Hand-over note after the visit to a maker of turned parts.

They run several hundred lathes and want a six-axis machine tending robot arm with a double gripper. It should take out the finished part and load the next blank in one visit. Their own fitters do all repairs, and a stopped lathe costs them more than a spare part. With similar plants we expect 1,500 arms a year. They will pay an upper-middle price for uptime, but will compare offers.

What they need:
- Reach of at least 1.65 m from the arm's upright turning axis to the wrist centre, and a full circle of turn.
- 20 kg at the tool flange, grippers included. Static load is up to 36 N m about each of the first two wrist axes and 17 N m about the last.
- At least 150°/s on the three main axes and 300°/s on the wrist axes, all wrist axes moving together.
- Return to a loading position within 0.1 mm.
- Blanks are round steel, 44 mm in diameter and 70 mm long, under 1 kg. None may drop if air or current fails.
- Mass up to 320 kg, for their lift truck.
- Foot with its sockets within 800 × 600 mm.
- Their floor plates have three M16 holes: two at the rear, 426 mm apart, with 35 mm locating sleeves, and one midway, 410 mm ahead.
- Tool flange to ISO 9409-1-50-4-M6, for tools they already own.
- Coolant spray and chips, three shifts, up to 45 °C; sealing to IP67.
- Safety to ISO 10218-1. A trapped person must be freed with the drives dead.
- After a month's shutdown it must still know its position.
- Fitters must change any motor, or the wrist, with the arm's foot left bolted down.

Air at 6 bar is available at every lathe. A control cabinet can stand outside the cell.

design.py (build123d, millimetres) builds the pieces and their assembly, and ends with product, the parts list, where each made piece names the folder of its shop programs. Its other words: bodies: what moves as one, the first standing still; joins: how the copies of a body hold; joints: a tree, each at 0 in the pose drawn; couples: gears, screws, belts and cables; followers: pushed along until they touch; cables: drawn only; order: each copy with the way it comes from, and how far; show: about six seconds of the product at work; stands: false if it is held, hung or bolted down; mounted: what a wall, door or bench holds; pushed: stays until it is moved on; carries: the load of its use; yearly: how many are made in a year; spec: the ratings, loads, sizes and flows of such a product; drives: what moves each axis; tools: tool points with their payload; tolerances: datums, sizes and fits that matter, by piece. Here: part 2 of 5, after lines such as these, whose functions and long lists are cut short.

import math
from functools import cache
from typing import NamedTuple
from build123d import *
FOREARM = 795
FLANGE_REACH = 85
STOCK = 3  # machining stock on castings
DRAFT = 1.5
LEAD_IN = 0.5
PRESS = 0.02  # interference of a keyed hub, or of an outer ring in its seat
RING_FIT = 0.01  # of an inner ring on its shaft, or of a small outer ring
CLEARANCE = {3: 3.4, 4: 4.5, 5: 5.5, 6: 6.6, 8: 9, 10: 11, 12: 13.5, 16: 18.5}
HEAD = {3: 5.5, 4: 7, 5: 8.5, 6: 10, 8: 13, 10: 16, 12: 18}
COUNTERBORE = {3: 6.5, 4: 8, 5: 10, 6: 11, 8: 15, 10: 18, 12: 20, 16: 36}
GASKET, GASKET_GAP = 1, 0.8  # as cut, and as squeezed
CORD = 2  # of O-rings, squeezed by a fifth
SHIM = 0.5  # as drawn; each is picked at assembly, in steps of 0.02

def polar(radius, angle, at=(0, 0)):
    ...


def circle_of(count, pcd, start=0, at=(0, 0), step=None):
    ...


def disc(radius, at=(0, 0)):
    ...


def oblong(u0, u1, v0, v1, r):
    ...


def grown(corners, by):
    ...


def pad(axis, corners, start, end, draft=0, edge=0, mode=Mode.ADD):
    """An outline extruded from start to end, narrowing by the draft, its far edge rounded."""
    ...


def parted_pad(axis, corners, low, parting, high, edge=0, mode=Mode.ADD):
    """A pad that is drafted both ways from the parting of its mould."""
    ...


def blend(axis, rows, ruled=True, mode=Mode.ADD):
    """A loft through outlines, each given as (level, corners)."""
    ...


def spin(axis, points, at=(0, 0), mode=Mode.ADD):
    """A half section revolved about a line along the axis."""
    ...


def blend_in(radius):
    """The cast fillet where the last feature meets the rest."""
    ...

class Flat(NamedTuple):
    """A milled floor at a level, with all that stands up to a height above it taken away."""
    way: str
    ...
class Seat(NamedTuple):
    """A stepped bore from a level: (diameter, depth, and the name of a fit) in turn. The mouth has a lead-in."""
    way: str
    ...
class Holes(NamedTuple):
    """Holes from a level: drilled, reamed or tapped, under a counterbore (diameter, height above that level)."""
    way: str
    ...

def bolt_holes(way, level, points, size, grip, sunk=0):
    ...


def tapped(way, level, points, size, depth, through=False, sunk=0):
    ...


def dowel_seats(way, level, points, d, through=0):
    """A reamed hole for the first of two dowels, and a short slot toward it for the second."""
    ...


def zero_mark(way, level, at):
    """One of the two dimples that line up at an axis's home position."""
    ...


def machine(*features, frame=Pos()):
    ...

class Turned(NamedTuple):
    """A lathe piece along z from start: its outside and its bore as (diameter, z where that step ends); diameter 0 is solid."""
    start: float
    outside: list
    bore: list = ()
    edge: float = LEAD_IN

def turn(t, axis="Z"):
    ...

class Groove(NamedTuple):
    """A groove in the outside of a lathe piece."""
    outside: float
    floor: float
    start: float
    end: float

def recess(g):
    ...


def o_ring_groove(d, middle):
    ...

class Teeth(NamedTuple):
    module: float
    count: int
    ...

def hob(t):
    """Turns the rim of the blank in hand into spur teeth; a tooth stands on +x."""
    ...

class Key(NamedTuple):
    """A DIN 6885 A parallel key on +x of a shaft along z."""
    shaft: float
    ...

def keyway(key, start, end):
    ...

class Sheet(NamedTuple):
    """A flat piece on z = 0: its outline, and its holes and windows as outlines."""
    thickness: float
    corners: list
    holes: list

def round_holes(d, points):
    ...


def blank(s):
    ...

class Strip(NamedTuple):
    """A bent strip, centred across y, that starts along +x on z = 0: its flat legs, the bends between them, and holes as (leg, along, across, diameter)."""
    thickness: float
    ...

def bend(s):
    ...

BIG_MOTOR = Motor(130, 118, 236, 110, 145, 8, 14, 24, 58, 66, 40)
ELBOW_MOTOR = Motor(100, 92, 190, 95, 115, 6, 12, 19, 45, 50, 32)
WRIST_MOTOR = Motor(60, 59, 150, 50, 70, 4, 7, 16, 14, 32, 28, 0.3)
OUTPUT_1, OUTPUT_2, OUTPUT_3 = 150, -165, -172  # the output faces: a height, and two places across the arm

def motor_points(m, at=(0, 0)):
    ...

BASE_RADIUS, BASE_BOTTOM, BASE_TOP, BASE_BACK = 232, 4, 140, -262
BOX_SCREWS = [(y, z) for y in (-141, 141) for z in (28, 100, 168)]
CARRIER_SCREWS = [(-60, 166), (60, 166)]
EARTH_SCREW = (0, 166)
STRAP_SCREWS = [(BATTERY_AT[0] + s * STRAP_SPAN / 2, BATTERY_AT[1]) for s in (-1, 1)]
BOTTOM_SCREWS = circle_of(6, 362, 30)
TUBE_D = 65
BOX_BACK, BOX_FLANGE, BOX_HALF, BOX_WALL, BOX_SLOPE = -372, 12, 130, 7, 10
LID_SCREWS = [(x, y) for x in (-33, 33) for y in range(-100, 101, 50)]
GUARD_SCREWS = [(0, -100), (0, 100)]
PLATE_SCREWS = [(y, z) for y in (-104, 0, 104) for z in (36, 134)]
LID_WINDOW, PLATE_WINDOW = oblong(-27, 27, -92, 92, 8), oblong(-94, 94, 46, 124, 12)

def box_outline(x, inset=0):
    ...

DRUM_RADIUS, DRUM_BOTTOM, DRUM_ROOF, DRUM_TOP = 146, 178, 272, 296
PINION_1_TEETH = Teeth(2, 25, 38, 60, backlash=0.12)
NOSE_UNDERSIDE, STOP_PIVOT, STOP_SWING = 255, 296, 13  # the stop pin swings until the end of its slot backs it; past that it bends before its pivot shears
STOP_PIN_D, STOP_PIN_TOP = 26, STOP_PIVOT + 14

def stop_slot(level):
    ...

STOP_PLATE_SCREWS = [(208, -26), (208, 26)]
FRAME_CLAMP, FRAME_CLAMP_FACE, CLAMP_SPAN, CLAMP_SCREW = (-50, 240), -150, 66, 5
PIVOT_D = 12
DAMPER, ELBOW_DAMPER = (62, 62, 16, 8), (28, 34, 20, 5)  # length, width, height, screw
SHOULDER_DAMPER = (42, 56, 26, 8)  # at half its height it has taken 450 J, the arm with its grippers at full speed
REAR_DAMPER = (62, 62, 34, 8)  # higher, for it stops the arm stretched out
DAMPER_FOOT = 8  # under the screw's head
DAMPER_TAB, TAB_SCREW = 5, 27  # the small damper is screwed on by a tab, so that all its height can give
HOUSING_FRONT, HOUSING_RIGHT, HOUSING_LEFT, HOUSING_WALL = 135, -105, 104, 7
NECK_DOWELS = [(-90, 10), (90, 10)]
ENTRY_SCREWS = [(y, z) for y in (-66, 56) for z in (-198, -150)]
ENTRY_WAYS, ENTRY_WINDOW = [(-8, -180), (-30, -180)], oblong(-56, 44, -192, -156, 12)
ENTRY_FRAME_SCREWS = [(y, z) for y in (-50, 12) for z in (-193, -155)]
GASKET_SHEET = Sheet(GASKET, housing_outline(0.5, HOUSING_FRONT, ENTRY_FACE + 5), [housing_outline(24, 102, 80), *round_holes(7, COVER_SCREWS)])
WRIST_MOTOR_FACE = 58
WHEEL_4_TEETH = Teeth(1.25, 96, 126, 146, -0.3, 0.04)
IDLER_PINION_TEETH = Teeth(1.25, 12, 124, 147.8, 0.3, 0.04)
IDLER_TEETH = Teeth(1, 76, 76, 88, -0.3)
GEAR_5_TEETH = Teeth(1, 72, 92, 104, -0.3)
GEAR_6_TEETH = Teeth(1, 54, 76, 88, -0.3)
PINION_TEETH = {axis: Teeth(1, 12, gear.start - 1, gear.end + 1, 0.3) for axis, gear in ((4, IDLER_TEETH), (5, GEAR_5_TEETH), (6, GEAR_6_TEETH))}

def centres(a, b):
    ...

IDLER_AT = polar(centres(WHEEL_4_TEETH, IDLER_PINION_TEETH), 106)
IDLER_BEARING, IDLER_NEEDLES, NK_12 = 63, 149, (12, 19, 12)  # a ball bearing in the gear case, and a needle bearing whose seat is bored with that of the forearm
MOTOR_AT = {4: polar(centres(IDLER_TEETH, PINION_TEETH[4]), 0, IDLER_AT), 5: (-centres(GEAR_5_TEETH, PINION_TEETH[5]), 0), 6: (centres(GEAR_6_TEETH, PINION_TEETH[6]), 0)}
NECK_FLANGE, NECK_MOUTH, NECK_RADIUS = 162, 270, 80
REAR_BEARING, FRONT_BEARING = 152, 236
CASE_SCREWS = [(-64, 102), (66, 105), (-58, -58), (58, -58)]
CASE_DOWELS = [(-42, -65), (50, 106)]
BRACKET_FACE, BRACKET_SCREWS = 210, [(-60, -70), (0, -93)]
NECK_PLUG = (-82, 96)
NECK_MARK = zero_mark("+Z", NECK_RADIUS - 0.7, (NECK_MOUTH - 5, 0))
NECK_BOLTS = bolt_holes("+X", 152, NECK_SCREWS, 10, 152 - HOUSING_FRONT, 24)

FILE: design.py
NECK_CUTS = {
    "back": [Flat("-X", HOUSING_FRONT, oblong(-112, 112, -112, 132, 10), free=True), Seat("-X", HOUSING_FRONT, (0, 0), [(128, 14)]), Seat("-X", 149, (0, 0), [(100, 19, "H7"), (92, 34)]),
             Seat("-X", HOUSING_FRONT, IDLER_AT, [(28, IDLER_NEEDLES - HOUSING_FRONT)]), Seat("-X", IDLER_NEEDLES, IDLER_AT, [(NK_12[1] - PRESS, NK_12[2], "N7"), (14, NK_12[2] + 2)]), tapped("-X", HOUSING_FRONT, CASE_SCREWS, 5, 12),
             Holes("-X", HOUSING_FRONT, CASE_DOWELS, "ream", 6, 9), Holes("-X", HOUSING_FRONT, NECK_DOWELS, "ream", 8, 11)],
    "front": [Flat("+X", NECK_MOUTH, disc(86), free=True), Seat("+X", NECK_MOUTH, (0, 0), [(125, NECK_MOUTH - FRONT_BEARING, "H7"), (115, 46)]), NECK_BOLTS,
              tapped("+X", BRACKET_FACE, BRACKET_SCREWS, 6, 12, sunk=4), tapped("+X", 172, [(-20, 107), (38, 107)], 8, 12, sunk=2), tapped("+X", 158, [NECK_PLUG], 10, 10, sunk=6)],
}


@cache
def neck_skin():
    back = HOUSING_FRONT - STOCK
    with BuildPart() as p:
        pad("X", [(94, 115, 10), (-77, 115, 10), (-95, 97, 10), (-89, -50, 16), (-46, -88, 16), (46, -88, 16), (88, -50, 16)], back, NECK_FLANGE, 2, 4)
        spin("X", [(0, back), (NECK_RADIUS + 14, back), (NECK_RADIUS + 12, NECK_FLANGE - 3), (NECK_RADIUS + 2, NECK_FLANGE + 6, 12), (NECK_RADIUS - 1, NECK_MOUTH + STOCK), (0, NECK_MOUTH + STOCK)])
        pad("X", oblong(-66, -20, 44, 121, 8), NECK_FLANGE - 6, 169, 6, 3)  # with the pad at the side, it leaves the corner's plug and screw in a recess
        pad("X", oblong(-44, 100, 80, 122, 6), NECK_FLANGE - 6, 173, 3, 2)
        pad("X", oblong(-101, -60, -28, 48, 10), NECK_FLANGE - 6, 184, 6, 5)
        blend_in(4)
        for y, z in BRACKET_SCREWS:
            pad("X", [(y, z, 10), (0.75 * y, 0.75 * z, 12)], NECK_FLANGE - 6, BRACKET_FACE - 1.5, DRAFT)
            blend_in(3)
            pad("X", disc(7, (y, z)), BRACKET_FACE - 2, BRACKET_FACE + 2, 5)
    return p.part


@cache
def neck_room():
    with BuildPart() as p:
        spin("X", [(0, 125), (60, 125), (60, 146), (43, 146), (43, 178), (73, 178, 8), (73, 226, 6), (55, 226), (55, 239), (59.5, 239), (59.5, 280), (0, 280)])
        pad("X", [(*NECK_PLUG, 6), (-36, 36, 8)], 141, 151)  # the way from the oil plug to the gears
    return p.part


def make_neck():
    with BuildPart() as p:
        add(neck_skin())
        add(neck_room(), mode=Mode.SUBTRACT)
        for cuts in NECK_CUTS.values():
            machine(*cuts)
        machine(NECK_MARK)
    return p.part


CASE_FLOOR, CASE_FLANGE = 72, 123
CASE_BOLTS = bolt_holes("-X", CASE_FLANGE + 1, CASE_SCREWS, 5, HOUSING_FRONT - CASE_FLANGE - 1, 3)
CASE_OUTLINE = [(0, 0, 71), (58, -25, 12), (58, 25, 12), (52, 89, 11), (*IDLER_AT, 51), (-62, 25, 12), (-62, -25, 12)]
CASE_ROOM = [(0, 0, 65), (50, 82, 8), (*IDLER_AT, 45), (*MOTOR_AT[5], 28.5)]
CASE_CUTS = {
    "flange": [Flat("+X", HOUSING_FRONT, oblong(-82, 82, -80, 122, 10), free=True), Flat("+X", CASE_FLOOR, disc(20, IDLER_AT), 3), Flat("+X", CASE_FLOOR - 1, disc(14), 4), Seat("+X", CASE_FLOOR, IDLER_AT, [(26 - RING_FIT, 9, "M7"), (20, 10)]),
               *[Seat("+X", CASE_FLOOR, at, [(WRIST_MOTOR.bore, 18, "H7")], 2) for at in MOTOR_AT.values()], *dowel_seats("+X", HOUSING_FRONT, CASE_DOWELS, 6, through=13)],
    "back": [Flat("-X", WRIST_MOTOR_FACE, oblong(-82, 82, -80, 122, 10), free=True), tapped("-X", WRIST_MOTOR_FACE, [p for at in MOTOR_AT.values() for p in motor_points(WRIST_MOTOR, at)], 4, 8), CASE_BOLTS,
             *[Seat("-X", WRIST_MOTOR_FACE, at, [(WRIST_MOTOR.bore, 2)], o_ring=True) for at in MOTOR_AT.values()]],
}


@cache
def case_skin():
    front = HOUSING_FRONT + STOCK
    with BuildPart() as p:
        pad("X", CASE_OUTLINE, front, WRIST_MOTOR_FACE - STOCK, 1.2, 2)
        pad("X", oblong(-74.8, 74.8, -75, 116.5, 12), front, CASE_FLANGE, 2)
        blend_in(2)
    return p.part


@cache
def case_room():
    with BuildPart() as p:
        pad("X", CASE_ROOM, HOUSING_FRONT + STOCK, CASE_FLOOR, 1.2, 1.5)
    return p.part


def make_gear_case():
    with BuildPart() as p:
        add(case_skin())
        add(case_room(), mode=Mode.SUBTRACT)
        for cuts in CASE_CUTS.values():
            machine(*cuts)
    return p.part


# ---------------------------------------------------------------- forearm
FOREARM_BACK, BELL, WRIST_SEAM = 142, 272, 632
WRIST_SCREWS = [(-42, 42), (42, 42), (-9, -49), (9, -49)]
WRIST_DOWELS = [(-60, 22), (60, 22)]
WHEEL_4_SCREWS = circle_of(8, 56, 22.5)
WRIST_TEETH = Teeth(1.5, 28, 7, 19, backlash=0.075)
PINION_AT = {axis: polar(centres(WRIST_TEETH, WRIST_TEETH), angle) for axis, angle in ((5, -31), (6, 211))}
TUBE_BEARINGS = (FOREARM_BACK + 8, WRIST_SEAM - 20)  # each with a lip seal outside it
TUBE_FLOAT = 0.5  # the front one slides in its seat, for the warm forearm outgrows the tube shaft
FOREARM_PLUG = (302, 0)  # opened in service, to see that the seals of the tube shaft are tight
REAR_JOURNAL, FRONT_JOURNAL = 70 + PRESS, 80 + PRESS
JOURNAL = [(34.5, FOREARM_BACK), (REAR_JOURNAL / 2, FOREARM_BACK + LEAD_IN), (REAR_JOURNAL / 2, 170), (39, FRONT_BEARING - 6), (FRONT_JOURNAL / 2, FRONT_BEARING - 2), (FRONT_JOURNAL / 2, 258),
           (43.5, 258), (44, 258.5), (44, BELL)]
JOURNAL_BORE = [(21.5, FOREARM_BACK), (21 - PRESS / 2, FOREARM_BACK + LEAD_IN), (21 - PRESS / 2, TUBE_BEARINGS[0] + 9), (18, TUBE_BEARINGS[0] + 9), (18, 172)]
WRIST_BOLTS = bolt_holes("-X", 612, WRIST_SCREWS, 8, WRIST_SEAM - 612)
FOREARM_CUTS = {
    "front": [Flat("+X", WRIST_SEAM, oblong(-80, 80, -66, 66, 10), free=True), Seat("+X", WRIST_SEAM, (0, 0), [(42, WRIST_SEAM - TUBE_BEARINGS[1] + TUBE_FLOAT, "H7"), (36, 38)]), Seat("+X", WRIST_SEAM, PINION_AT[5], [(20, 6)]),
              WRIST_BOLTS._replace(way="+X", level=WRIST_SEAM, depth=24), Holes("+X", WRIST_SEAM, WRIST_DOWELS, "ream", 6, 9)],
    "top": [*[Flat("+Z", 34, oblong(584, 612, y - 11, y + 11, 4), 28) for y, _ in WRIST_SCREWS[:2]], zero_mark("+Z", 76, (BELL + 3, 0))],
    "underside": [Flat("-Z", -41.5, oblong(562, 612, -20, 20, 4), 20), tapped("-Z", -74, [FOREARM_PLUG], 10, 12, sunk=4), Holes("-Z", -74, [FOREARM_PLUG], "drill", 6, 34, True)],
    "back": [tapped("-X", FOREARM_BACK, WHEEL_4_SCREWS, 6, 13)],
}


def wrist_outline(half, high, r):
    u, v = half - r, high - r
    return [(u, -v + u / 30, r), (u, v - u / 30, r), (0, v, r), (-u, v - u / 30, r), (-u, -v + u / 30, r), (0, -v, r)]


SEAM_OUTLINE = wrist_outline(72, 59, 30)
SEAM_RIDGE = wrist_outline(4, 58, 2)  # gives the stock on the seam its draft


@cache
def forearm_skin():
    with BuildPart() as p:
        spin("X", [(0, FOREARM_BACK - 4), (38, FOREARM_BACK - 3), (43, FRONT_BEARING - 6), (43, 254), (47.5, 256), (47.5, BELL - 4), (76, BELL - 2), (76, BELL + 9, 5), (48, 312, 42), (40, 570), (40, 600), (0, 600)])
        for side in (-1, 1):
            blend("Y", [(side * 38, oblong(335, 562, -34, 34, 6)), (side * 52, oblong(316, 580, -44, 44, 6))], mode=Mode.SUBTRACT)
        blend("X", [(562, wrist_outline(35, 36, 31)), (580, wrist_outline(42, 42, 34)), (596, wrist_outline(54, 50, 33)), (609, wrist_outline(70, 58, 30))], ruled=False)
        blend("X", [(609, wrist_outline(70, 58, 30)), (613, SEAM_OUTLINE), (WRIST_SEAM + STOCK, SEAM_OUTLINE), (WRIST_SEAM + STOCK + 2, SEAM_RIDGE)])
        pad("Z", disc(11, FOREARM_PLUG), -40, -76)
        blend_in(5)
    return p.part


@cache
def forearm_room():
    with BuildPart() as p:
        spin("X", [(0, 130), (15, 130), (15, 166), (27, 180), (32, 252), (36, 272), (43, 290), (43, 304), (32, 334), (31.5, 560), (32.5, 582), (15, 604), (15, 645), (0, 645)])
    return p.part


def make_forearm():
    with BuildPart() as p:
        add(forearm_skin())
        add(forearm_room(), mode=Mode.SUBTRACT)
        spin("X", [(0, JOURNAL_BORE[-1][1]), (0, 125), (90, 125), (90, BELL), *JOURNAL[::-1], *JOURNAL_BORE], mode=Mode.SUBTRACT)
        for cuts in FOREARM_CUTS.values():
            machine(*cuts)
    return p.part


# ---------------------------------------------------------------- wrist: the origin is the wrist centre, y is axis 5
FORK_BACK = WRIST_SEAM - FOREARM
SLOT_HALF, RIGHT_EAR, LEFT_EAR = 20, 64, 70
GEAR_FLOOR, WRIST_COVER_SEAT, CAP_FACE = -127, 54, -96
WRIST_COVER_SCREWS = circle_of(8, 128)
RETAINER_PCD, RETAINER_TURN, NIP = 55, {5: -35, 6: 215}, 0.2  # the outer ring of a pinion's bearing stands proud of the floor, so that its plate clamps it
RETAINER_SCREWS = [p for axis, at in PINION_AT.items() for p in circle_of(3, RETAINER_PCD, RETAINER_TURN[axis], at)]
EAR_ROOM = {axis: [(*at, 25.5), (*polar(21.5, RETAINER_TURN[axis], at), 11.5), (*at, 25.5)] for axis, at in PINION_AT.items()}
GEAR_ROOM = [*EAR_ROOM[5], (30, 8, 22), (-30, 8, 22), *EAR_ROOM[6], (0, -70, -31)]
CARRIER_SEAT, EAR_PORT_ANGLE = 40, 34
TILT_SEAL = SLOT_HALF + 0.5  # both seals are pressed in to here
EAR_PORT, EAR_PORT_TURN = tapped("+X", 66.5, [(37, 0)], 8, 10, True, 6), Rot(0, EAR_PORT_ANGLE, 0)  # fills and drains the wrist
RING_NUT_THREAD = tapped("-Y", -88, [(0, 0)], 36, 14.5, True)
HOSE_CLIP_AT, HOSE_CLIP_FACE, HOSE_CLIP_REACH, HOSE_CLIP_WIDTH = (-148, 12), 69.5, 20, 12  # its screw stands in the thick wall beside the gear room
HOSE_CLIP_LAND = Flat("+Y", HOSE_CLIP_FACE, [(*HOSE_CLIP_AT, 10), (*polar(HOSE_CLIP_REACH, -90, HOSE_CLIP_AT), 10)])
HOSE_CLIP_SCREW = tapped("+Y", HOSE_CLIP_FACE, [HOSE_CLIP_AT], 5, 10)
FORK_CUTS = {
    "back": [Flat("-X", FORK_BACK, oblong(-80, 80, -66, 66, 10), free=True), Flat("-X", GEAR_FLOOR + NIP, GEAR_ROOM, GEAR_FLOOR - FORK_BACK + 1),
             *[Seat("-X", GEAR_FLOOR + NIP, at, [(47, 20.6 - NIP, "H7"), (38, 23), (24, 51), (22 - 2 * PRESS, 65 - NIP, "R6"), (17, 84)]) for at in PINION_AT.values()],
             tapped("-X", GEAR_FLOOR + NIP, RETAINER_SCREWS, 4, 10), tapped("-X", FORK_BACK, WRIST_SCREWS, 8, 17), *dowel_seats("-X", FORK_BACK, WRIST_DOWELS, 6)],
    "left": [Flat("+Y", WRIST_COVER_SEAT, disc(LEFT_EAR + 1), 20), Seat("+Y", WRIST_COVER_SEAT, (0, 0), [(115, 36, "H7")], o_ring=True), Seat("+Y", -SLOT_HALF, (0, 0), [(110, CARRIER_SEAT - SLOT_HALF, "H7")]),
             tapped("+Y", WRIST_COVER_SEAT, WRIST_COVER_SCREWS, 5, 11), HOSE_CLIP_LAND, HOSE_CLIP_SCREW],
    "right": [Flat("-Y", CAP_FACE, disc(40), free=True), Seat("-Y", CAP_FACE, (0, 0), [(60, 8, "H7")]), Seat("-Y", -88, (0, 0), [(35, 28, "H7")]), RING_NUT_THREAD],
}


@cache
def fork_skin():
    with BuildPart() as p:
        blend("X", [(FORK_BACK - STOCK - 2, SEAM_RIDGE), (FORK_BACK - STOCK, SEAM_OUTLINE), (-6, wrist_outline(70, 63, 20))])
        pad("Y", disc(LEFT_EAR + 0.5), 75, WRIST_COVER_SEAT + 2, 2, mode=Mode.SUBTRACT)
        spin("Y", [(0, CAP_FACE - 2), (34, CAP_FACE - 2), (36, -83, 3), (RIGHT_EAR - 2, -72, 4), (RIGHT_EAR, -8), (LEFT_EAR + 0.5, 0), (LEFT_EAR - 1, WRIST_COVER_SEAT + 2), (0, WRIST_COVER_SEAT + 2)])
        pad("Y", [(-140, 0, 5), (-40, 0, 7)], -68, -76, 12, 2)  # the rib along the right side
        blend_in(3)
        blend("Y", [(-68, [(28, 0, 6), (55.5, 0, 6)]), (-76, [(28, 0, 5), (55, 0, 5)]), (-90, [(28, 0, 3.5), (34, 0, 3.5)])])  # and on from the cap to the rim
        parted_pad("Y", disc(15, polar(LEFT_EAR - 12.5, -EAR_PORT_ANGLE)), -4, 0, 51, 3)
        parted_pad("Y", disc(6, (RIGHT_EAR, 0)), -58, 0, 4, 2)  # the zero marks: that of the tilt housing stands between them with the flange square to the forearm
        parted_pad("Y", disc(7, (LEFT_EAR - 5, 0)), -4, 0, 52, 2)
    return p.part


@cache
def fork_room():
    scoop = [(-45, 47, 3), (-20, 80, 3), (-128, 72, 3), (-72, 47, 3)]
    with BuildPart() as p:
        for side in (1, -1):
            pad("Y", [(u, side * v, r) for u, v, r in scoop[::side]], -34, 34)
        pad("Y", disc(LEFT_EAR + 1), -40, 40, mode=Mode.SUBTRACT)
        pad("Y", oblong(-41, 88, -88, 88, 3), -SLOT_HALF, SLOT_HALF)
        for side in (1, -1):
            pad("Y", oblong(-72, -30, *sorted((side * 39, side * 85)), 4), -SLOT_HALF, SLOT_HALF)
        spin("Y", [(0, -104), (14, -104), (14, -61), (53.5, -61, 2), (53.5, -SLOT_HALF), (62, -SLOT_HALF), (62, SLOT_HALF), (53.5, SLOT_HALF), (53.5, 78), (0, 78)])
        pad("X", grown(GEAR_ROOM, -STOCK), FORK_BACK - 10, GEAR_FLOOR - STOCK)
        pad("X", [(0, 0, 13), (14, 18, 9), (-14, 18, 9)], GEAR_FLOOR - 6, -84)
        blend("X", [(GEAR_FLOOR - 8, oblong(-60, 60, 13, 50, 10)), (-104, oblong(-60, 60, 13, 50, 10)), (-77, oblong(-56, 56, 13, 35, 10))])
    return p.part


def make_wrist_fork():
    with BuildPart() as p:
        add(fork_skin())
        add(fork_room(), mode=Mode.SUBTRACT)
        for cuts in FORK_CUTS.values():
            machine(*cuts)
        machine(EAR_PORT, frame=EAR_PORT_TURN)
    return p.part


# The tilt housing: the flange lies toward -z.
TILT_NOSE, TILT_TAIL, WHEEL_5_SEAT = -53, 53, 46
WHEEL_5_SCREWS = circle_of(8, 62, 22.5)
TILT_PLUG, TILT_PLUG_FACE = (0, 8), 48
TRACK_START, TRACK_END, TRACK_SEAT, HUB_BEARING = SLOT_HALF - 1, 27.8, 88, 30
RING_SEAT = [(TRACK_SEAT / 2 - LEAD_IN, TRACK_END), (TRACK_SEAT / 2, TRACK_END - LEAD_IN), (TRACK_SEAT / 2, TRACK_START), (50, TRACK_START)]  # for the hardened ring on which a seal runs
TRACK_LEFT = [(35.5, WHEEL_5_SEAT), (36, WHEEL_5_SEAT - LEAD_IN), (36, TRACK_END), *RING_SEAT]
TRACK_RIGHT = [(24, -46.5), (24.5, -46), (24.5, -39), (25 + RING_FIT / 2, -HUB_BEARING - 7.5), (25 + RING_FIT / 2, -HUB_BEARING), (27, -HUB_BEARING), (27, -TRACK_END),
               *[(r, -y) for r, y in RING_SEAT]]
BORE_LEFT = [(26.5, WHEEL_5_SEAT), (26, WHEEL_5_SEAT - LEAD_IN), (26, 24)]
BORE_RIGHT = [(21.5, -46.5), (21.005, -46), (21.005, -32), (18.5, -32), (18.5, -24)]
TAIL_BEARING, TAIL_END = 27, 41
TAIL_THREAD = tapped("+Z", TILT_TAIL, [(0, 0)], 32, 8, True)
TILT_CUTS = {
    "nose": [Flat("-Z", TILT_NOSE, disc(22), 4, True), Seat("-Z", TILT_NOSE, (0, 0), [(28 - PRESS, 22, "N7"), (24, 34)])],
    "tail": [Flat("+Z", TILT_TAIL, disc(24), 4, True), Seat("+Z", TILT_TAIL, (0, 0), [(30.5, TILT_TAIL - TAIL_END), (30, TILT_TAIL - TAIL_BEARING + SHIM, "H7"), (24, 35)]), TAIL_THREAD],
    "left": [tapped("+Y", WHEEL_5_SEAT, WHEEL_5_SCREWS, 5, 10)],
    "front": [tapped("+X", TILT_PLUG_FACE, [TILT_PLUG], 8, 22, True, 6), tapped("+X", 37, [(-10, -33), (10, -33)], 4, 6, sunk=10), zero_mark("+X", 52.6, (15, 0)), zero_mark("+X", 17.6, (0, TILT_NOSE + 2))],
}


@cache
def tilt_skin():
    with BuildPart() as p:
        spin("Y", [(0, -50), (27.5, -49), (29, -31), (49.5, -30), (50.5, -10), (53, 0), (52, 30), (39, 31), (38, 49), (0, 50)])
        spin("Z", [(0, TILT_NOSE - 3), (17, TILT_NOSE - 2), (18, -40), (18.5, 40), (18.5, TILT_TAIL + 2), (0, TILT_TAIL + 3)])
        parted_pad("Y", [(49, -7, 7), (44.5, -21, 7)], -5, 0, 5, 2)  # the rib under the plug
    return p.part


@cache
def tilt_room():
    with BuildPart() as p:
        spin("Y", [(0, -56), (16, -56), (16, -25), (23, -25), (23, 56), (0, 56)])
        pad("Y", [(0, -2.5, 26), (20, 14, 10), (-20, 14, 10)], -24.5, 24.5)
        pad("Y", disc(25.5, (0, -2.5)), 24, 27.5)
        pad("Y", oblong(-39, -22, -18, 18, 6), -15, 15)
        pad("Y", oblong(22, 39, -20, -1, 6), -15, 15)
    return p.part


def make_tilt_housing():
    with BuildPart() as p:
        add(tilt_skin())
        add(tilt_room(), mode=Mode.SUBTRACT)
        for track, bore, end in ((TRACK_LEFT, BORE_LEFT, 60), (TRACK_RIGHT, BORE_RIGHT, -60)):
            spin("Y", [(0, end), (70, end), (70, track[-1][1]), *track[::-1], *bore, (0, bore[-1][1])], mode=Mode.SUBTRACT)
        for cuts in TILT_CUTS.values():
            machine(*cuts)
    return p.part


# ---------------------------------------------------------------- turned pieces and gears, all along z
# The spur teeth are hobbed and case hardened, and run in with their mates, but not ground
# Each mesh is cut with more backlash than hardening and the places of its bores can use up. Motors 4 to 6 are shifted in their bores to 0.03 at the tightest place before
# their screws are tightened; the idler shaft and the wrist gears are picked from their lots by the measured thickness of their teeth.
TUBE_TOP, TUBE_TRACK = DRUM_TOP + 11, (DRUM_TOP - 16, DRUM_TOP + 7)
CABLE_TUBE = Turned(OUTPUT_1 - 22, [(TUBE_D + 0.08, OUTPUT_1), (64, TUBE_TRACK[1]), (64, TUBE_TOP, 61.5)], [(56, TUBE_TOP)], 1)
STOP_PIN = Turned(156, [(STOP_PIN_D, STOP_PIVOT), (STOP_PIN_D, STOP_PIN_TOP, 19)], edge=1)
STOP_PIN_EYE = Holes("+X", STOP_PIN_D / 2, [(0, STOP_PIVOT)], "drill", PIVOT_D + 0.2, STOP_PIN_D, True)

MOTOR_KEYS = {BIG_MOTOR: Key(24, 8, 7, 16, 52), ELBOW_MOTOR: Key(19, 6, 6, 12, 40)}
IDLER_KEY, GEAR_5_KEY, GEAR_6_KEY = Key(12, 4, 4, 78, 90), Key(24, 5, 3, 95, 109), Key(12, 4, 4, 77, 89)
TUBE_END, SHAFT_END = 647.8, FOREARM + GEAR_FLOOR
SHAFT_NEEDLES = (93, TUBE_END - 11)  # each with a sealing ring behind it, so that no oil runs between elbow and wrist
TUBE_GEAR_KEY, SHAFT_GEAR_KEY, WRIST_GEAR_KEY = Key(24, 5, 3, 631.5, 645.5), Key(12, 4, 4, 652, 664), Key(12, 4, 4, 4, 16)
TUBE_GEAR_TEETH = WRIST_TEETH._replace(start=635, end=647)

PINION_1 = Turned(12, [(40, PINION_1_TEETH.start), (PINION_1_TEETH.tip, PINION_1_TEETH.end)], [(BIG_MOTOR.shaft + 0.02, PINION_1_TEETH.end)])
PINION_1_THREAD = tapped("+Y", 20, [(0, 28)], 6, 8.5, True)
WHEEL_4_WEB = 133
WHEEL_4 = Turned(WHEEL_4_TEETH.start, [(WHEEL_4_TEETH.tip, WHEEL_4_TEETH.end), (80, REAR_BEARING - SHIM)], [(100, WHEEL_4_WEB), (37, FOREARM_BACK), (REAR_JOURNAL + 0.03, REAR_BEARING - SHIM)])
SEAL_TRACK = Turned(258.2, [(95, BELL)], [(87.9, BELL)], 1)
TILT_TRACK = Turned(TRACK_START, [(95, TRACK_END)], [(TRACK_SEAT - 0.08, TRACK_END)])
WHEEL_4_BOLTS = bolt_holes("-Z", WHEEL_4_WEB, WHEEL_4_SCREWS, 6, FOREARM_BACK - WHEEL_4_WEB)
IDLER_HUB = 92
IDLER_SHANK = 12.4  # as thick as the hob's run-out allows
IDLER_SHAFT = Turned(IDLER_BEARING, [(10 + RING_FIT, IDLER_BEARING + 8.1), (11.8, IDLER_TEETH.start), (12, IDLER_HUB + 0.5), (IDLER_SHANK, IDLER_PINION_TEETH.start),
                                     (IDLER_PINION_TEETH.tip, IDLER_PINION_TEETH.end), (NK_12[0], IDLER_NEEDLES + NK_12[2])], edge=0.4)
IDLER_GEAR = Turned(IDLER_TEETH.start, [(IDLER_TEETH.tip, IDLER_TEETH.end), (24, IDLER_HUB)], [(12 - PRESS, IDLER_HUB)])
IDLER_SPACER = Turned(IDLER_HUB, [(24, IDLER_PINION_TEETH.start)], [(IDLER_SHANK - PRESS, IDLER_PINION_TEETH.start)], 0.3)  # pressed on, it stiffens the shaft up to the teeth
GEAR_5 = Turned(GEAR_5_TEETH.start, [(GEAR_5_TEETH.tip, GEAR_5_TEETH.end), (36, 114)], [(24 - PRESS, 114)])
GEAR_6 = Turned(GEAR_6_TEETH.start, [(GEAR_6_TEETH.tip, GEAR_6_TEETH.end), (24, 90.8)], [(12 - PRESS, 90.8)])
# A wrist motor's pinion has a plain shank without a shoulder, pressed to the bottom of the motor's shaft; there, where nothing bends it, a flat keys it
PINION_SHANK, PINION_FOOT, PINION_FLAT = 10, 48, 4
PINIONS = {axis: Turned(PINION_FOOT, [(PINION_SHANK + PRESS, t.start), (t.tip, t.end)], edge=0.4) for axis, t in PINION_TEETH.items()}
PINION_CUT = Flat("+X", PINION_FLAT, oblong(-12, 12, PINION_FOOT - 8, PINION_FOOT + 6, 4), 2)
TUBE_SHAFT = Turned(GEAR_5.start, [(24, 114), (25 + RING_FIT, TUBE_BEARINGS[0] + 9), (28, TUBE_BEARINGS[1]), (25 + RING_FIT, 630), (24, TUBE_END)],
                    [(16 - PRESS, SHAFT_NEEDLES[0] + 13), (15, SHAFT_NEEDLES[1] - 3), (16 - PRESS, TUBE_END)], 0.4)
TUBE_GEAR = Turned(630, [(34, TUBE_GEAR_TEETH.start), (WRIST_TEETH.tip, TUBE_GEAR_TEETH.end)], [(24 - PRESS, TUBE_GEAR_TEETH.end)])
INNER_SHAFT = Turned(GEAR_6.start - 3, [(12, SHAFT_END + 3)])
CLIP_GROOVES = [Groove(12, 9, z, z + 1.15) for z in (GEAR_6.start - 1.15, SHAFT_END)]  # two E-clips shut in the four gears of the long shafts
WRIST_GEAR = Turned(0, [(24, WRIST_TEETH.start), (WRIST_TEETH.tip, WRIST_TEETH.end)], [(12 - PRESS, WRIST_TEETH.end)])
SPACER = 14
GEAR_SPACER = Turned(0, [(24, SPACER)], [(12.2, SPACER)])

# The tilt housing stands in the fork on a taper roller bearing at the left and a ball bearing at the right; the shaft of the bevel pinion has a taper roller bearing in each.
# The ring nut sets the three taper roller bearings 0.08 tight, which is more than the 0.06 that the fork outgrows them when it is 40 K warmer.
BEARING_CARRIER = Turned(TILT_SEAL + 6, [(110.05, CARRIER_SEAT)], [(100, 28.5), (65.01, HUB_BEARING + 7.5), (59, CARRIER_SEAT)])
CARRIER_CUTS = [Flat("+Z", BEARING_CARRIER.start, oblong(-64, -33, PINION_AT[6][1] - 9.5, PINION_AT[6][1] + 9.5, 3.5), 14), tapped("+Z", CARRIER_SEAT, circle_of(2, 86, 120), 5, 11.5, True)]  # for the pinion, and for a puller
BEARING_A_BACK = -73.75
RING_NUT = Turned(BEARING_A_BACK - 12, [(36, BEARING_A_BACK - 2.5), (34, BEARING_A_BACK)], [(24, BEARING_A_BACK - 2), (29, BEARING_A_BACK)])
RING_NUT_SOCKET = 24
WRIST_CAP = Turned(CAP_FACE, [(60.08, CAP_FACE + 8)], [(0, CAP_FACE + 5), (52, CAP_FACE + 8)], 1)
WRIST_COVER = Turned(48, [(114.94, WRIST_COVER_SEAT), (139, 66), (139, 77, 104), (104, 84, 76)], [(106, 60), (47 - PRESS, 75), (36, 78), (0, 84)])
WRIST_COVER_GROOVE = o_ring_groove(115, 51)
WRIST_COVER_BOLTS = Holes("+Z", 62, WRIST_COVER_SCREWS, "drill", 5.5, 8, True, (14, 12))
TAIL_PLUG = Turned(TAIL_END, [(29.5, TILT_TAIL - 7.5), (32, TILT_TAIL)], [(24, 44), (18, 50), (0, TILT_TAIL)])
TAIL_PLUG_HOLES = Holes("+Z", TILT_TAIL, circle_of(2, 24), "drill", 3, 3)
# The tool flange is ISO 9409-1-50-4-M6.
FLANGE_D, FLANGE_PCD, FLANGE_RECESS = 63, 50, 31.5
WHEEL_HUB = (-4, 23)  # the bevel wheel is pressed on over this length
FLANGE_SHAFT = Turned(-FLANGE_REACH, [(FLANGE_D, -75), (38, -70, 27), (27, TILT_NOSE - 1.5), (20, WHEEL_HUB[0]), (15 + PRESS, WHEEL_HUB[1] - 0.3), (12, TAIL_END - 0.5)], [(FLANGE_RECESS, -79), (0, TAIL_END - 0.5)])

FLANGE_SCREWS, FLANGE_PIN = circle_of(4, FLANGE_PCD, 45), (FLANGE_PCD / 2, 0)
FLANGE_KEY = Key(15, 5, 5, -3.2, 21.8)
FLANGE_CUTS = {"face": [tapped("-Z", -FLANGE_REACH, FLANGE_SCREWS, 6, 10, True), Holes("-Z", -FLANGE_REACH, [FLANGE_PIN], "ream", 6, 10, True)],
               "end": [tapped("+Z", TAIL_END - 0.5, [(0, 0)], 6, 12)], "side": [FLANGE_KEY.seat, zero_mark("+X", FLANGE_D / 2, (0, -78))]}


def turned(t, *features, teeth=None, key=None, grooves=()):
    with BuildPart() as p:
        turn(t)
        for groove in grooves:
            recess(groove)
        if teeth:
            hob(teeth)
        if key:
            keyway(key, t.start, t.outside[-1][1])
        machine(*features)
    return p.part


def make_cable_tube():
    return turned(CABLE_TUBE)


def make_stop_pin():
    return turned(STOP_PIN, STOP_PIN_EYE)


def make_pinion_1():
    return turned(PINION_1, PINION_1_THREAD, teeth=PINION_1_TEETH, key=MOTOR_KEYS[BIG_MOTOR])


def make_forearm_wheel():
    return turned(WHEEL_4, WHEEL_4_BOLTS, teeth=WHEEL_4_TEETH)


def make_seal_track():
    return turned(SEAL_TRACK)


@cache
def make_tilt_seal_track():
    return turned(TILT_TRACK)


def make_idler_spacer():
    return turned(IDLER_SPACER)


def make_idler_shaft():
    return turned(IDLER_SHAFT, IDLER_KEY.seat, teeth=IDLER_PINION_TEETH)


def make_idler_gear():
    return turned(IDLER_GEAR, teeth=IDLER_TEETH, key=IDLER_KEY)


def make_gear_5():
    return turned(GEAR_5, teeth=GEAR_5_TEETH, key=GEAR_5_KEY)


def make_gear_6():
    return turned(GEAR_6, teeth=GEAR_6_TEETH, key=GEAR_6_KEY)


def make_pinion(axis):
    return turned(PINIONS[axis], PINION_CUT, teeth=PINION_TEETH[axis])


def make_tube_shaft():
    return turned(TUBE_SHAFT, GEAR_5_KEY.seat, TUBE_GEAR_KEY.seat)


def make_tube_gear():
    return turned(TUBE_GEAR, teeth=TUBE_GEAR_TEETH, key=TUBE_GEAR_KEY)


def make_inner_shaft():
    return turned(INNER_SHAFT, GEAR_6_KEY.seat, SHAFT_GEAR_KEY.seat, grooves=CLIP_GROOVES)


@cache
def make_wrist_gear():
    return turned(WRIST_GEAR, teeth=WRIST_TEETH, key=WRIST_GEAR_KEY)


def make_gear_spacer():
    return turned(GEAR_SPACER)


def make_ring_nut():
    with BuildPart() as p:
        turn(RING_NUT)
        with BuildSketch(Plane.XY.offset(RING_NUT.start)):
            RegularPolygon(RING_NUT_SOCKET / 2 + 0.1, 6, major_radius=False)
        extrude(amount=12, mode=Mode.SUBTRACT)
    return p.part


def make_bearing_carrier():
    return turned(BEARING_CARRIER, *CARRIER_CUTS)


def make_wrist_cap():
    return turned(WRIST_CAP)


def make_wrist_cover():
    return turned(WRIST_COVER, WRIST_COVER_BOLTS, grooves=[WRIST_COVER_GROOVE])


def make_tail_plug():
    return turned(TAIL_PLUG, TAIL_PLUG_HOLES)


def make_flange_shaft():
    return turned(FLANGE_SHAFT, *(cut for cuts in FLANGE_CUTS.values() for cut in cuts))


# ---------------------------------------------------------------- tool: z = 0 is the flange, y the grippers' axis
ADAPTER_HEIGHT, BRACKET_HALF, GRIPPER_DROP, BRACKET_RADIUS, BRACKET_BOTTOM = 20, 16, -122, 58, -176
ADAPTER = Turned(-ADAPTER_HEIGHT, [(FLANGE_D, 0), (FLANGE_RECESS - 0.03, 4)])
ADAPTER_SLOT = 3 - ADAPTER_HEIGHT
ADAPTER_BOLTS = bolt_holes("-Z", -8, FLANGE_SCREWS, 6, 8, 12)
ADAPTER_CUTS = {"underside": [Flat("-Z", ADAPTER_SLOT, oblong(-44, 44, -BRACKET_HALF - 0.05, BRACKET_HALF + 0.05, 7), 3), ADAPTER_BOLTS, tapped("-Z", ADAPTER_SLOT, [(0, 0)], 12, 21, True)],
                "top": [Holes("+Z", 0, [FLANGE_PIN], "ream", 6, 8)]}
BRACKET_OUTLINE = [(0, GRIPPER_DROP, BRACKET_RADIUS), (68, -38, -48), (18, ADAPTER_SLOT - 2, 2), (-18, ADAPTER_SLOT - 2, 2), (-68, -38, -48)]
GRIPPER_SCREWS = circle_of(3, 72, 60)
GRIPPER_DOWELS = [polar(38, 30), polar(38, 210)]
NOZZLE_SCREWS = [(-15, 0), (15, 0)]
BRACKET_BOLT = Holes("-Z", -50, [(0, 0)], "drill", CLEARANCE[12], 50 + ADAPTER_SLOT, True, (COUNTERBORE[12], 140))
GRIPPER_BRACKET_CUTS = {
    "side": [Seat("-Y", -BRACKET_HALF, (0, GRIPPER_DROP), [(56, 2 * BRACKET_HALF)]), tapped("-Y", -BRACKET_HALF, [(x, z + GRIPPER_DROP) for x, z in GRIPPER_SCREWS], 6, 2 * BRACKET_HALF, True),
             Holes("-Y", -BRACKET_HALF, [(x, z + GRIPPER_DROP) for x, z in GRIPPER_DOWELS], "ream", 5, 2 * BRACKET_HALF, True), tapped("-Y", -BRACKET_HALF, [(-8, -36), (8, -36)], 4, 6)],
    "underside": [Flat("-Z", BRACKET_BOTTOM, oblong(-35, 35, -28, 28, 11), 5), BRACKET_BOLT, tapped("-Z", BRACKET_BOTTOM, NOZZLE_SCREWS, 4, 8)],
}
GRIPPER_HEIGHT, JAW_TOP, RAIL_TOP, FINGER_TOP, FINGER_HALF = 46, 48, 64, 81, 10
JAW_SCREWS, FINGER_SCREWS, GRIP_RADIUS, JAW_STROKE = [(22, 0), (37, 0)], [(52, 0), (68, 0)], 26, (-2, 6)
RAIL_OUTLINE = [(14, -4, 2), (22, 2 - FINGER_HALF, 2), (80, 2 - FINGER_HALF, 2), (80, FINGER_HALF - 2, 2), (22, FINGER_HALF - 2, 2), (14, 4, 2)]
RAIL_BOLTS = bolt_holes("+Z", RAIL_TOP - 7, JAW_SCREWS, 5, RAIL_TOP - 7 - JAW_TOP, 7)
RAIL_CUTS = [RAIL_BOLTS, tapped("+Z", RAIL_TOP, FINGER_SCREWS, 6, RAIL_TOP - JAW_TOP, True)]
FINGER_OUTLINE = [(GRIP_RADIUS, 0, 7), (39, 3 - FINGER_HALF, 3), (79, 4 - FINGER_HALF, 4), (79, FINGER_HALF - 4, 4), (39, FINGER_HALF - 3, 3)]
FINGER_SEAT = FINGER_TOP - 7
FINGER_CUTS = [Flat("+Z", FINGER_SEAT, [(46, 0, 6), (73, 0, 6)], 7), Flat("+Z", RAIL_TOP, [(46, 0, 3.3), (73, 0, 3.3)], FINGER_SEAT - RAIL_TOP), Holes("+Z", FINGER_TOP, [(GRIP_RADIUS, 0)], "ream", 8 - PRESS, 10)]


def make_tool_adapter():
    return turned(ADAPTER, *(cut for cuts in ADAPTER_CUTS.values() for cut in cuts))


def make_gripper_bracket():
    with BuildPart() as p:
        pad("Y", BRACKET_OUTLINE, BRACKET_HALF, -BRACKET_HALF)
        for cuts in GRIPPER_BRACKET_CUTS.values():
            machine(*cuts)
    return p.part


@cache
def make_finger_rail():
    with BuildPart() as p:
        pad("Z", RAIL_OUTLINE, JAW_TOP, RAIL_TOP)
        machine(*RAIL_CUTS)
    return p.part


@cache
def make_finger():
    with BuildPart() as p:
        pad("Z", FINGER_OUTLINE, RAIL_TOP, FINGER_TOP)
        machine(*FINGER_CUTS)
    return p.part


# ---------------------------------------------------------------- sheet metal, dampers and boards
BUTTONS, BOOT_HOLE = [(0, y) for y in range(-55, 56, 22)], 14
BRAKE_BOARD_POSTS = [(x, y) for x in (-18, 18) for y in (-80, 0, 80)]
BRAKE_PLUGS = {"supply": (0, -72), "brakes": (0, 72)}
MEASURING_BOARD_AT = (-38, 122)
MEASURING_BOARD_POSTS = [(x, y) for x in (-54, 0, 54) for y in (-27, 27)]
MEASURING_PLUGS = {"axis 1": (-38, -24), "axis 2": (-17, -24), "upper arm": (27, -24), "link": (34, 25), "battery": (51, 0)}
POWER_SOCKET_AT, ROUND_SOCKETS, AIR_INLET = (-42, 85), [(36, 68), (72, 68)], (54, 106)
BOTTOM_PLATE = Sheet(3, disc(193), round_holes(6.6, BOTTOM_SCREWS))
CONNECTOR_PLATE = Sheet(5, oblong(-114, 114, 26, 144, 8), round_holes(5.5, PLATE_SCREWS) + [oblong(POWER_SOCKET_AT[0] - 34, POWER_SOCKET_AT[0] + 34, POWER_SOCKET_AT[1] - 17, POWER_SOCKET_AT[1] + 17, 3)])
POWER_SOCKET_SCREWS = [(POWER_SOCKET_AT[0] + u, POWER_SOCKET_AT[1] + v) for u in (-41.5, 41.5) for v in (-16, 16)]
CONNECTOR_THREADS = [tapped("+Z", 5, ROUND_SOCKETS, 20, 5, True), tapped("+Z", 5, [AIR_INLET], 12, 5, True), tapped("+Z", 5, POWER_SOCKET_SCREWS, 4, 5, True)]
BUTTON_LID = Sheet(2, oblong(-42, 42, -110, 110, 10), round_holes(4.5, LID_SCREWS + GUARD_SCREWS) + round_holes(BOOT_HOLE, BUTTONS) + round_holes(4.2, BRAKE_BOARD_POSTS))
# The buttons lie under the top of the guard, where only a fingertip reaches them; each well drains by a slot to the lid's low edge
GUARD_HALF, GUARD_WELL, GUARD_SLOT = 27, 17, 5
GUARD_WELLS = [corner for _, y in BUTTONS[::-1] for above, below in [(y + GUARD_SLOT / 2 + 1, y - GUARD_SLOT / 2 - 1)]
               for corner in ((1 - GUARD_HALF, above, 1), (-9.2, above, 1), (0, y, -GUARD_WELL / 2), (-9.2, below, 1), (1 - GUARD_HALF, below, 1))]
BUTTON_GUARD = Sheet(5, [*GUARD_WELLS, *oblong(-GUARD_HALF, GUARD_HALF, -108, 108, 8)], round_holes(4.5, GUARD_SCREWS))
CARRIER_POSTS = [(MEASURING_BOARD_AT[0] + x, MEASURING_BOARD_AT[1] + y) for x, y in MEASURING_BOARD_POSTS]
BOARD_CARRIER = Sheet(3, oblong(-106, 106, 86, 173, 8), round_holes(5.5, [*CARRIER_SCREWS, EARTH_SCREW]) + round_holes(4.2, CARRIER_POSTS) + round_holes(4.5, STRAP_SCREWS))
STOP_PLATE = Sheet(6, oblong(151, 226, -40, 40, 8), round_holes(9, STOP_PLATE_SCREWS) + [stop_slot(NOSE_UNDERSIDE - 10)])
ENTRY_PLATE = Sheet(5, oblong(-76, 66, -208, -140, 6), round_holes(5.5, ENTRY_SCREWS) + [oblong(-43, 5, -189, -159, 5)])  # the motors' plugs pass its window
ENTRY_THREADS = [tapped("+Z", 5, ENTRY_FRAME_SCREWS, 4, 5, True)]
RETAINER = Sheet(4, [corner for k in range(3) for corner in ((*polar(RETAINER_PCD / 2, 120 * k), 4.5), (0, 0, 25))], [disc(19.5), *round_holes(4.5, circle_of(3, RETAINER_PCD))])
BOX_GASKET = Sheet(GASKET, oblong(-150, 150, 10, 192, 12), [box_outline(BASE_BACK, BOX_WALL), *round_holes(7, BOX_SCREWS)])
PLATE_GASKET = Sheet(GASKET, CONNECTOR_PLATE.corners, [PLATE_WINDOW, *round_holes(5.5, PLATE_SCREWS)])
LID_GASKET = Sheet(GASKET, BUTTON_LID.corners, [LID_WINDOW, *round_holes(4.5, LID_SCREWS + GUARD_SCREWS)])
ENTRY_GASKET = Sheet(GASKET, ENTRY_PLATE.corners, [ENTRY_WINDOW, *round_holes(5.5, ENTRY_SCREWS)])
CLAMP_WINDOW = 44
CABLE_CLAMP = Strip(2, 18, 2, [15, CLAMP_WINDOW - 6, CLAMP_WINDOW - 4, CLAMP_WINDOW - 6, 15], [90, -90, -90, 90], [(0, 8, 0, 5.5), (4, 7, 0, 5.5), (2, 11, 0, 5), (2, 29, 0, 5)])
# In each clamp a slit rubber insert, 2 larger than the window, closes on every cable of the harness; the conduit is seated in its faces
INSERT_HALF, INSERT_LENGTH, INSERT_SLIT, CONDUIT_SEAT = CLAMP_WINDOW / 2 + 1, 22, 1, 4
INSERT_WAYS = {"tool": (10, 8), "resolver 3 to 6": (-12, 13), "earth": (-18, 1), "power 3 to 6": (-10, -12), "air": (10, -13)}
CONDUIT_D, CONDUIT_WAIST, CONDUIT_BORE, CONDUIT_RIBS = 21.2, 18.4, 16.5, 76
HARNESS_BOW = (16, -12, 490)  # between the clamps of the lower arm: forward, outward, and where
BRACKET_CLAMP, BRACKET_CLAMP_TURN = (-45.5, -115), 70  # the fourth clamp, behind the hose bracket
BRACKET_THREADS = tapped("+Z", 3, circle_of(2, CLAMP_SPAN, BRACKET_CLAMP_TURN, BRACKET_CLAMP), CLAMP_SCREW, 3, True)
BATTERY_STRAP = Strip(1, 30, 1, [15, 15, 38, 15, 15], [90, -90, -90, 90], [(0, 7, 0, 4.5), (4, 8, 0, 4.5)])
SOCKET_SCREWS = [(-30, -147), (22, -147)]
VALVE_SCREWS = [(38, -120), (38, -142)]
HOSE_BRACKET = Sheet(3, [(-66, -152, 4), (42, -152, 4), (42, -114, 4), (24, -100, -8), (2, -92, 8), (0, 0, -83), (-61, -70, 9)],
                     round_holes(6.6, BRACKET_SCREWS + [(-44, -112), (-49, -127)]) + round_holes(4.5, SOCKET_SCREWS + VALVE_SCREWS))
BRAKE_BOARD = Sheet(1.6, oblong(-24, 24, -86, 86, 2), round_holes(3.2, BRAKE_BOARD_POSTS))
MEASURING_BOARD = Sheet(1.6, oblong(-60, 60, -33, 33, 2), round_holes(3.2, MEASURING_BOARD_POSTS))


def cut_sheet(s, *features):
    with BuildPart() as p:
        blank(s)
        machine(*features)
    return p.part


def bent(s):
    with BuildPart() as p:
        bend(s)
    return p.part


def make_bottom_plate():
    return cut_sheet(BOTTOM_PLATE)


def make_connector_plate():
    return cut_sheet(CONNECTOR_PLATE, *CONNECTOR_THREADS)


def make_button_lid():
    return cut_sheet(BUTTON_LID)


def make_button_guard():
    return cut_sheet(BUTTON_GUARD)


def make_board_carrier():
    return cut_sheet(BOARD_CARRIER)


def make_stop_plate():
    return cut_sheet(STOP_PLATE)


def make_entry_plate():
    return cut_sheet(ENTRY_PLATE, *ENTRY_THREADS)


@cache
def make_retainer_plate():
    return cut_sheet(RETAINER)


def make_cover_gasket():
    return cut_sheet(GASKET_SHEET)


def make_box_gasket():
    return cut_sheet(BOX_GASKET)


def make_plate_gasket():
    return cut_sheet(PLATE_GASKET)


def make_lid_gasket():
    return cut_sheet(LID_GASKET)


def make_entry_gasket():
    return cut_sheet(ENTRY_GASKET)


def make_brake_board():
    return cut_sheet(BRAKE_BOARD)


def make_measuring_board():
    return cut_sheet(MEASURING_BOARD)


@cache
def make_cable_clamp():
    return bent(CABLE_CLAMP)


def make_battery_strap():
    return bent(BATTERY_STRAP)


def make_hose_bracket():
    return cut_sheet(HOSE_BRACKET, BRACKET_THREADS)


@cache
def make_clamp_insert():
    half, end = INSERT_HALF, INSERT_LENGTH / 2
    with BuildPart() as p:
        pad("Z", oblong(-half, half, -half, half, 3), -end, end)
        for name, (u, v) in INSERT_WAYS.items():
            mouth = (math.copysign(half, u), v) if abs(u) > abs(v) else (u, math.copysign(half, v))
            pad("Z", disc(TRANSIT_WAYS[name][2] / 2, (u, v)), -end, end, mode=Mode.SUBTRACT)
            pad("Z", [(u, v, INSERT_SLIT / 2), (*mouth, INSERT_SLIT / 2)], -end, end, mode=Mode.SUBTRACT)
        for side in (-1, 1):
            pad("Z", disc(CONDUIT_D / 2 - 0.2, INSERT_WAYS["tool"]), side * end, side * (end - CONDUIT_SEAT), mode=Mode.SUBTRACT)
    return p.part


@cache
def make_elbow_damper():
    length, width, height, screw = ELBOW_DAMPER
    with BuildPart() as p:
        pad("Z", oblong(-length / 2, length / 2, -width / 2, width / 2, 4), 0, height, 3, 2)
        pad("Z", oblong(3 - length / 2, length / 2 - 3, -TAB_SCREW - 9, 0, 7), 0, DAMPER_TAB, 3, 1)
        spin("Z", [(0, 0), (0.67 * screw, 0), (0.68 * screw, DAMPER_TAB), (0, DAMPER_TAB)], (0, -TAB_SCREW), Mode.SUBTRACT)
    return p.part


def block_damper(size, draft):
    length, width, height, screw = size
    with BuildPart() as p:
        pad("Z", oblong(-length / 2, length / 2, -width / 2, width / 2, 7), 0, height, draft, 2)
        spin("Z", [(0, 0), (0.67 * screw, 0), (0.68 * screw, DAMPER_FOOT), (screw + 0.5, DAMPER_FOOT), (screw + 1, height), (0, height)], mode=Mode.SUBTRACT)
    return p.part


@cache
def make_damper():
    return block_damper(DAMPER, 12)


def make_rear_damper():
    return block_damper(REAR_DAMPER, 2)


def make_shoulder_damper():
    return block_damper(SHOULDER_DAMPER, 2)


# ---------------------------------------------------------------- bought parts
def spun(points):
    with BuildPart() as p:
        spin("Z", points)
    return p.part


@cache
def make_ring(bore, outside, length, start=0):
    return spun([(bore / 2, start), (outside / 2, start), (outside / 2, start + length), (bore / 2, start + length)])


@cache
def make_screw(size, length, button=False):
    r, head, high = size / 2, (0.875 * size + (0.375 if size < 6 else 0) if button else HEAD[size] / 2), (0.55 if button else 1) * size
    crown = [(head, 0.15 * high), (0.85 * head, 0.5 * high), (0.5 * head, high)] if button else [(head, 0.9 * high), (head - 0.1 * high, high)]
    with BuildPart() as p:
        spin("Z", [(0, -length), (r - 0.5, -length), (r, 0.5 - length), (r, 0), (head, 0), *crown, (0, high)])
        with BuildSketch(Plane.XY.offset(high)):
            RegularPolygon((0.3 if button else 0.4) * size, 6, major_radius=False)
        extrude(amount=-0.55 * high, mode=Mode.SUBTRACT)
    return p.part


@cache
def make_screw_plug(size, length):
    with BuildPart() as p:
        spin("Z", [(0, -length), (size / 2, -length), (size / 2, 0), (size / 2 + 3.5, 0), (size / 2 + 3.5, 3), (size / 2 + 2.5, 4), (0, 4)])
        with BuildSketch(Plane.XY.offset(4)):
            RegularPolygon(size / 4, 6, major_radius=False)
        extrude(amount=-4, mode=Mode.SUBTRACT)
    return p.part


@cache
def make_dowel(d, length):
    return spun([(0, 0), (d / 2 - 0.5, 0), (d / 2, 0.5), (d / 2, length - 0.5), (d / 2 - 0.5, length), (0, length)])


PIVOT_LENGTH = 70
PIVOT_THREAD = tapped("+Z", PIVOT_LENGTH, [(0, 0)], 6, 12)  # a puller draws it from its blind hole when a bent stop pin is changed


def make_stop_pivot():
    with BuildPart() as p:
        turn(Turned(0, [(PIVOT_D, PIVOT_LENGTH)]))
        machine(PIVOT_THREAD)
    return p.part


@cache
def make_key(width, height, length):
    with BuildPart() as p:
        pad("X", [(0, width / 2, width / 2), (0, length - width / 2, width / 2)], 0, height)
    return p.part


def key_in(key):
    return Pos(key.floor, 0, key.start) * make_key(key.width, key.height, key.end - key.start)


@cache
def make_o_ring(bore, cord):
    with BuildPart() as p:
        Torus((bore + cord) / 2, cord / 2)
    return p.part


@cache
def make_seal(shaft, outside, width):
    r, rim = shaft / 2, outside / 2 + 0.1
    return spun([(r + 0.8, 0), (rim, 0), (rim, width), (rim - 1.2, width), (rim - 1.2, 1.2), (r + 1.8, 1.2), (r + 1.4, width - 0.6), (r + 0.4, width - 0.6), (r - 0.15, width - 1.4)])


@cache
def make_sealing_ring(shaft, outside, width):
    r, rim = shaft / 2, outside / 2 + 0.05
    return spun([(r + 0.5, 0), (rim, 0), (rim, width), (rim - 0.7, width), (rim - 0.7, 1), (r + 0.8, 1), (r + 0.5, width - 0.3), (r - 0.1, width - 0.8)])


def races(bore, outside, width):
    return [(bore + (outside - bore) * part) / 2 for part in (0, 0.32, 0.68, 0.82, 1)], width / 4, 3 * width / 4


@cache
def make_inner_ring(bore, outside, width):
    """With the rolling elements, as a band."""
    r, a, b = races(bore, outside, width)
    return spun([(r[0] + 0.3, 0), (r[1], 0), (r[1], a), (r[3], a), (r[3], b), (r[1], b), (r[1], width), (r[0] + 0.3, width), (r[0], width - 0.3), (r[0], 0.3)])


@cache
def make_outer_ring(bore, outside, width):
    r, a, b = races(bore, outside, width)
    gap = 0.02
    return spun([(r[2], 0), (r[4] - 0.3, 0), (r[4], 0.3), (r[4], width - 0.3), (r[4] - 0.3, width), (r[2], width), (r[2], b + gap), (r[3] + gap, b + gap), (r[3] + gap, a - gap), (r[2], a - gap)])


B_6000, B_6905, B_71914, B_7016, B_3204, B_71903 = (10, 26, 8), (25, 42, 9), (70, 100, 16), (80, 125, 22), (20, 47, 20.6), (17, 30, 14)
B_30202, B_32004, B_32005, B_6810 = (15, 35, 11.75), (20, 42, 15), (25, 47, 15), (50, 65, 7)
SPIGOT_HEIGHT = 7


def o_ring_in(d, middle):
    return Pos(0, 0, middle) * make_o_ring(d - 1.6 * CORD, CORD)
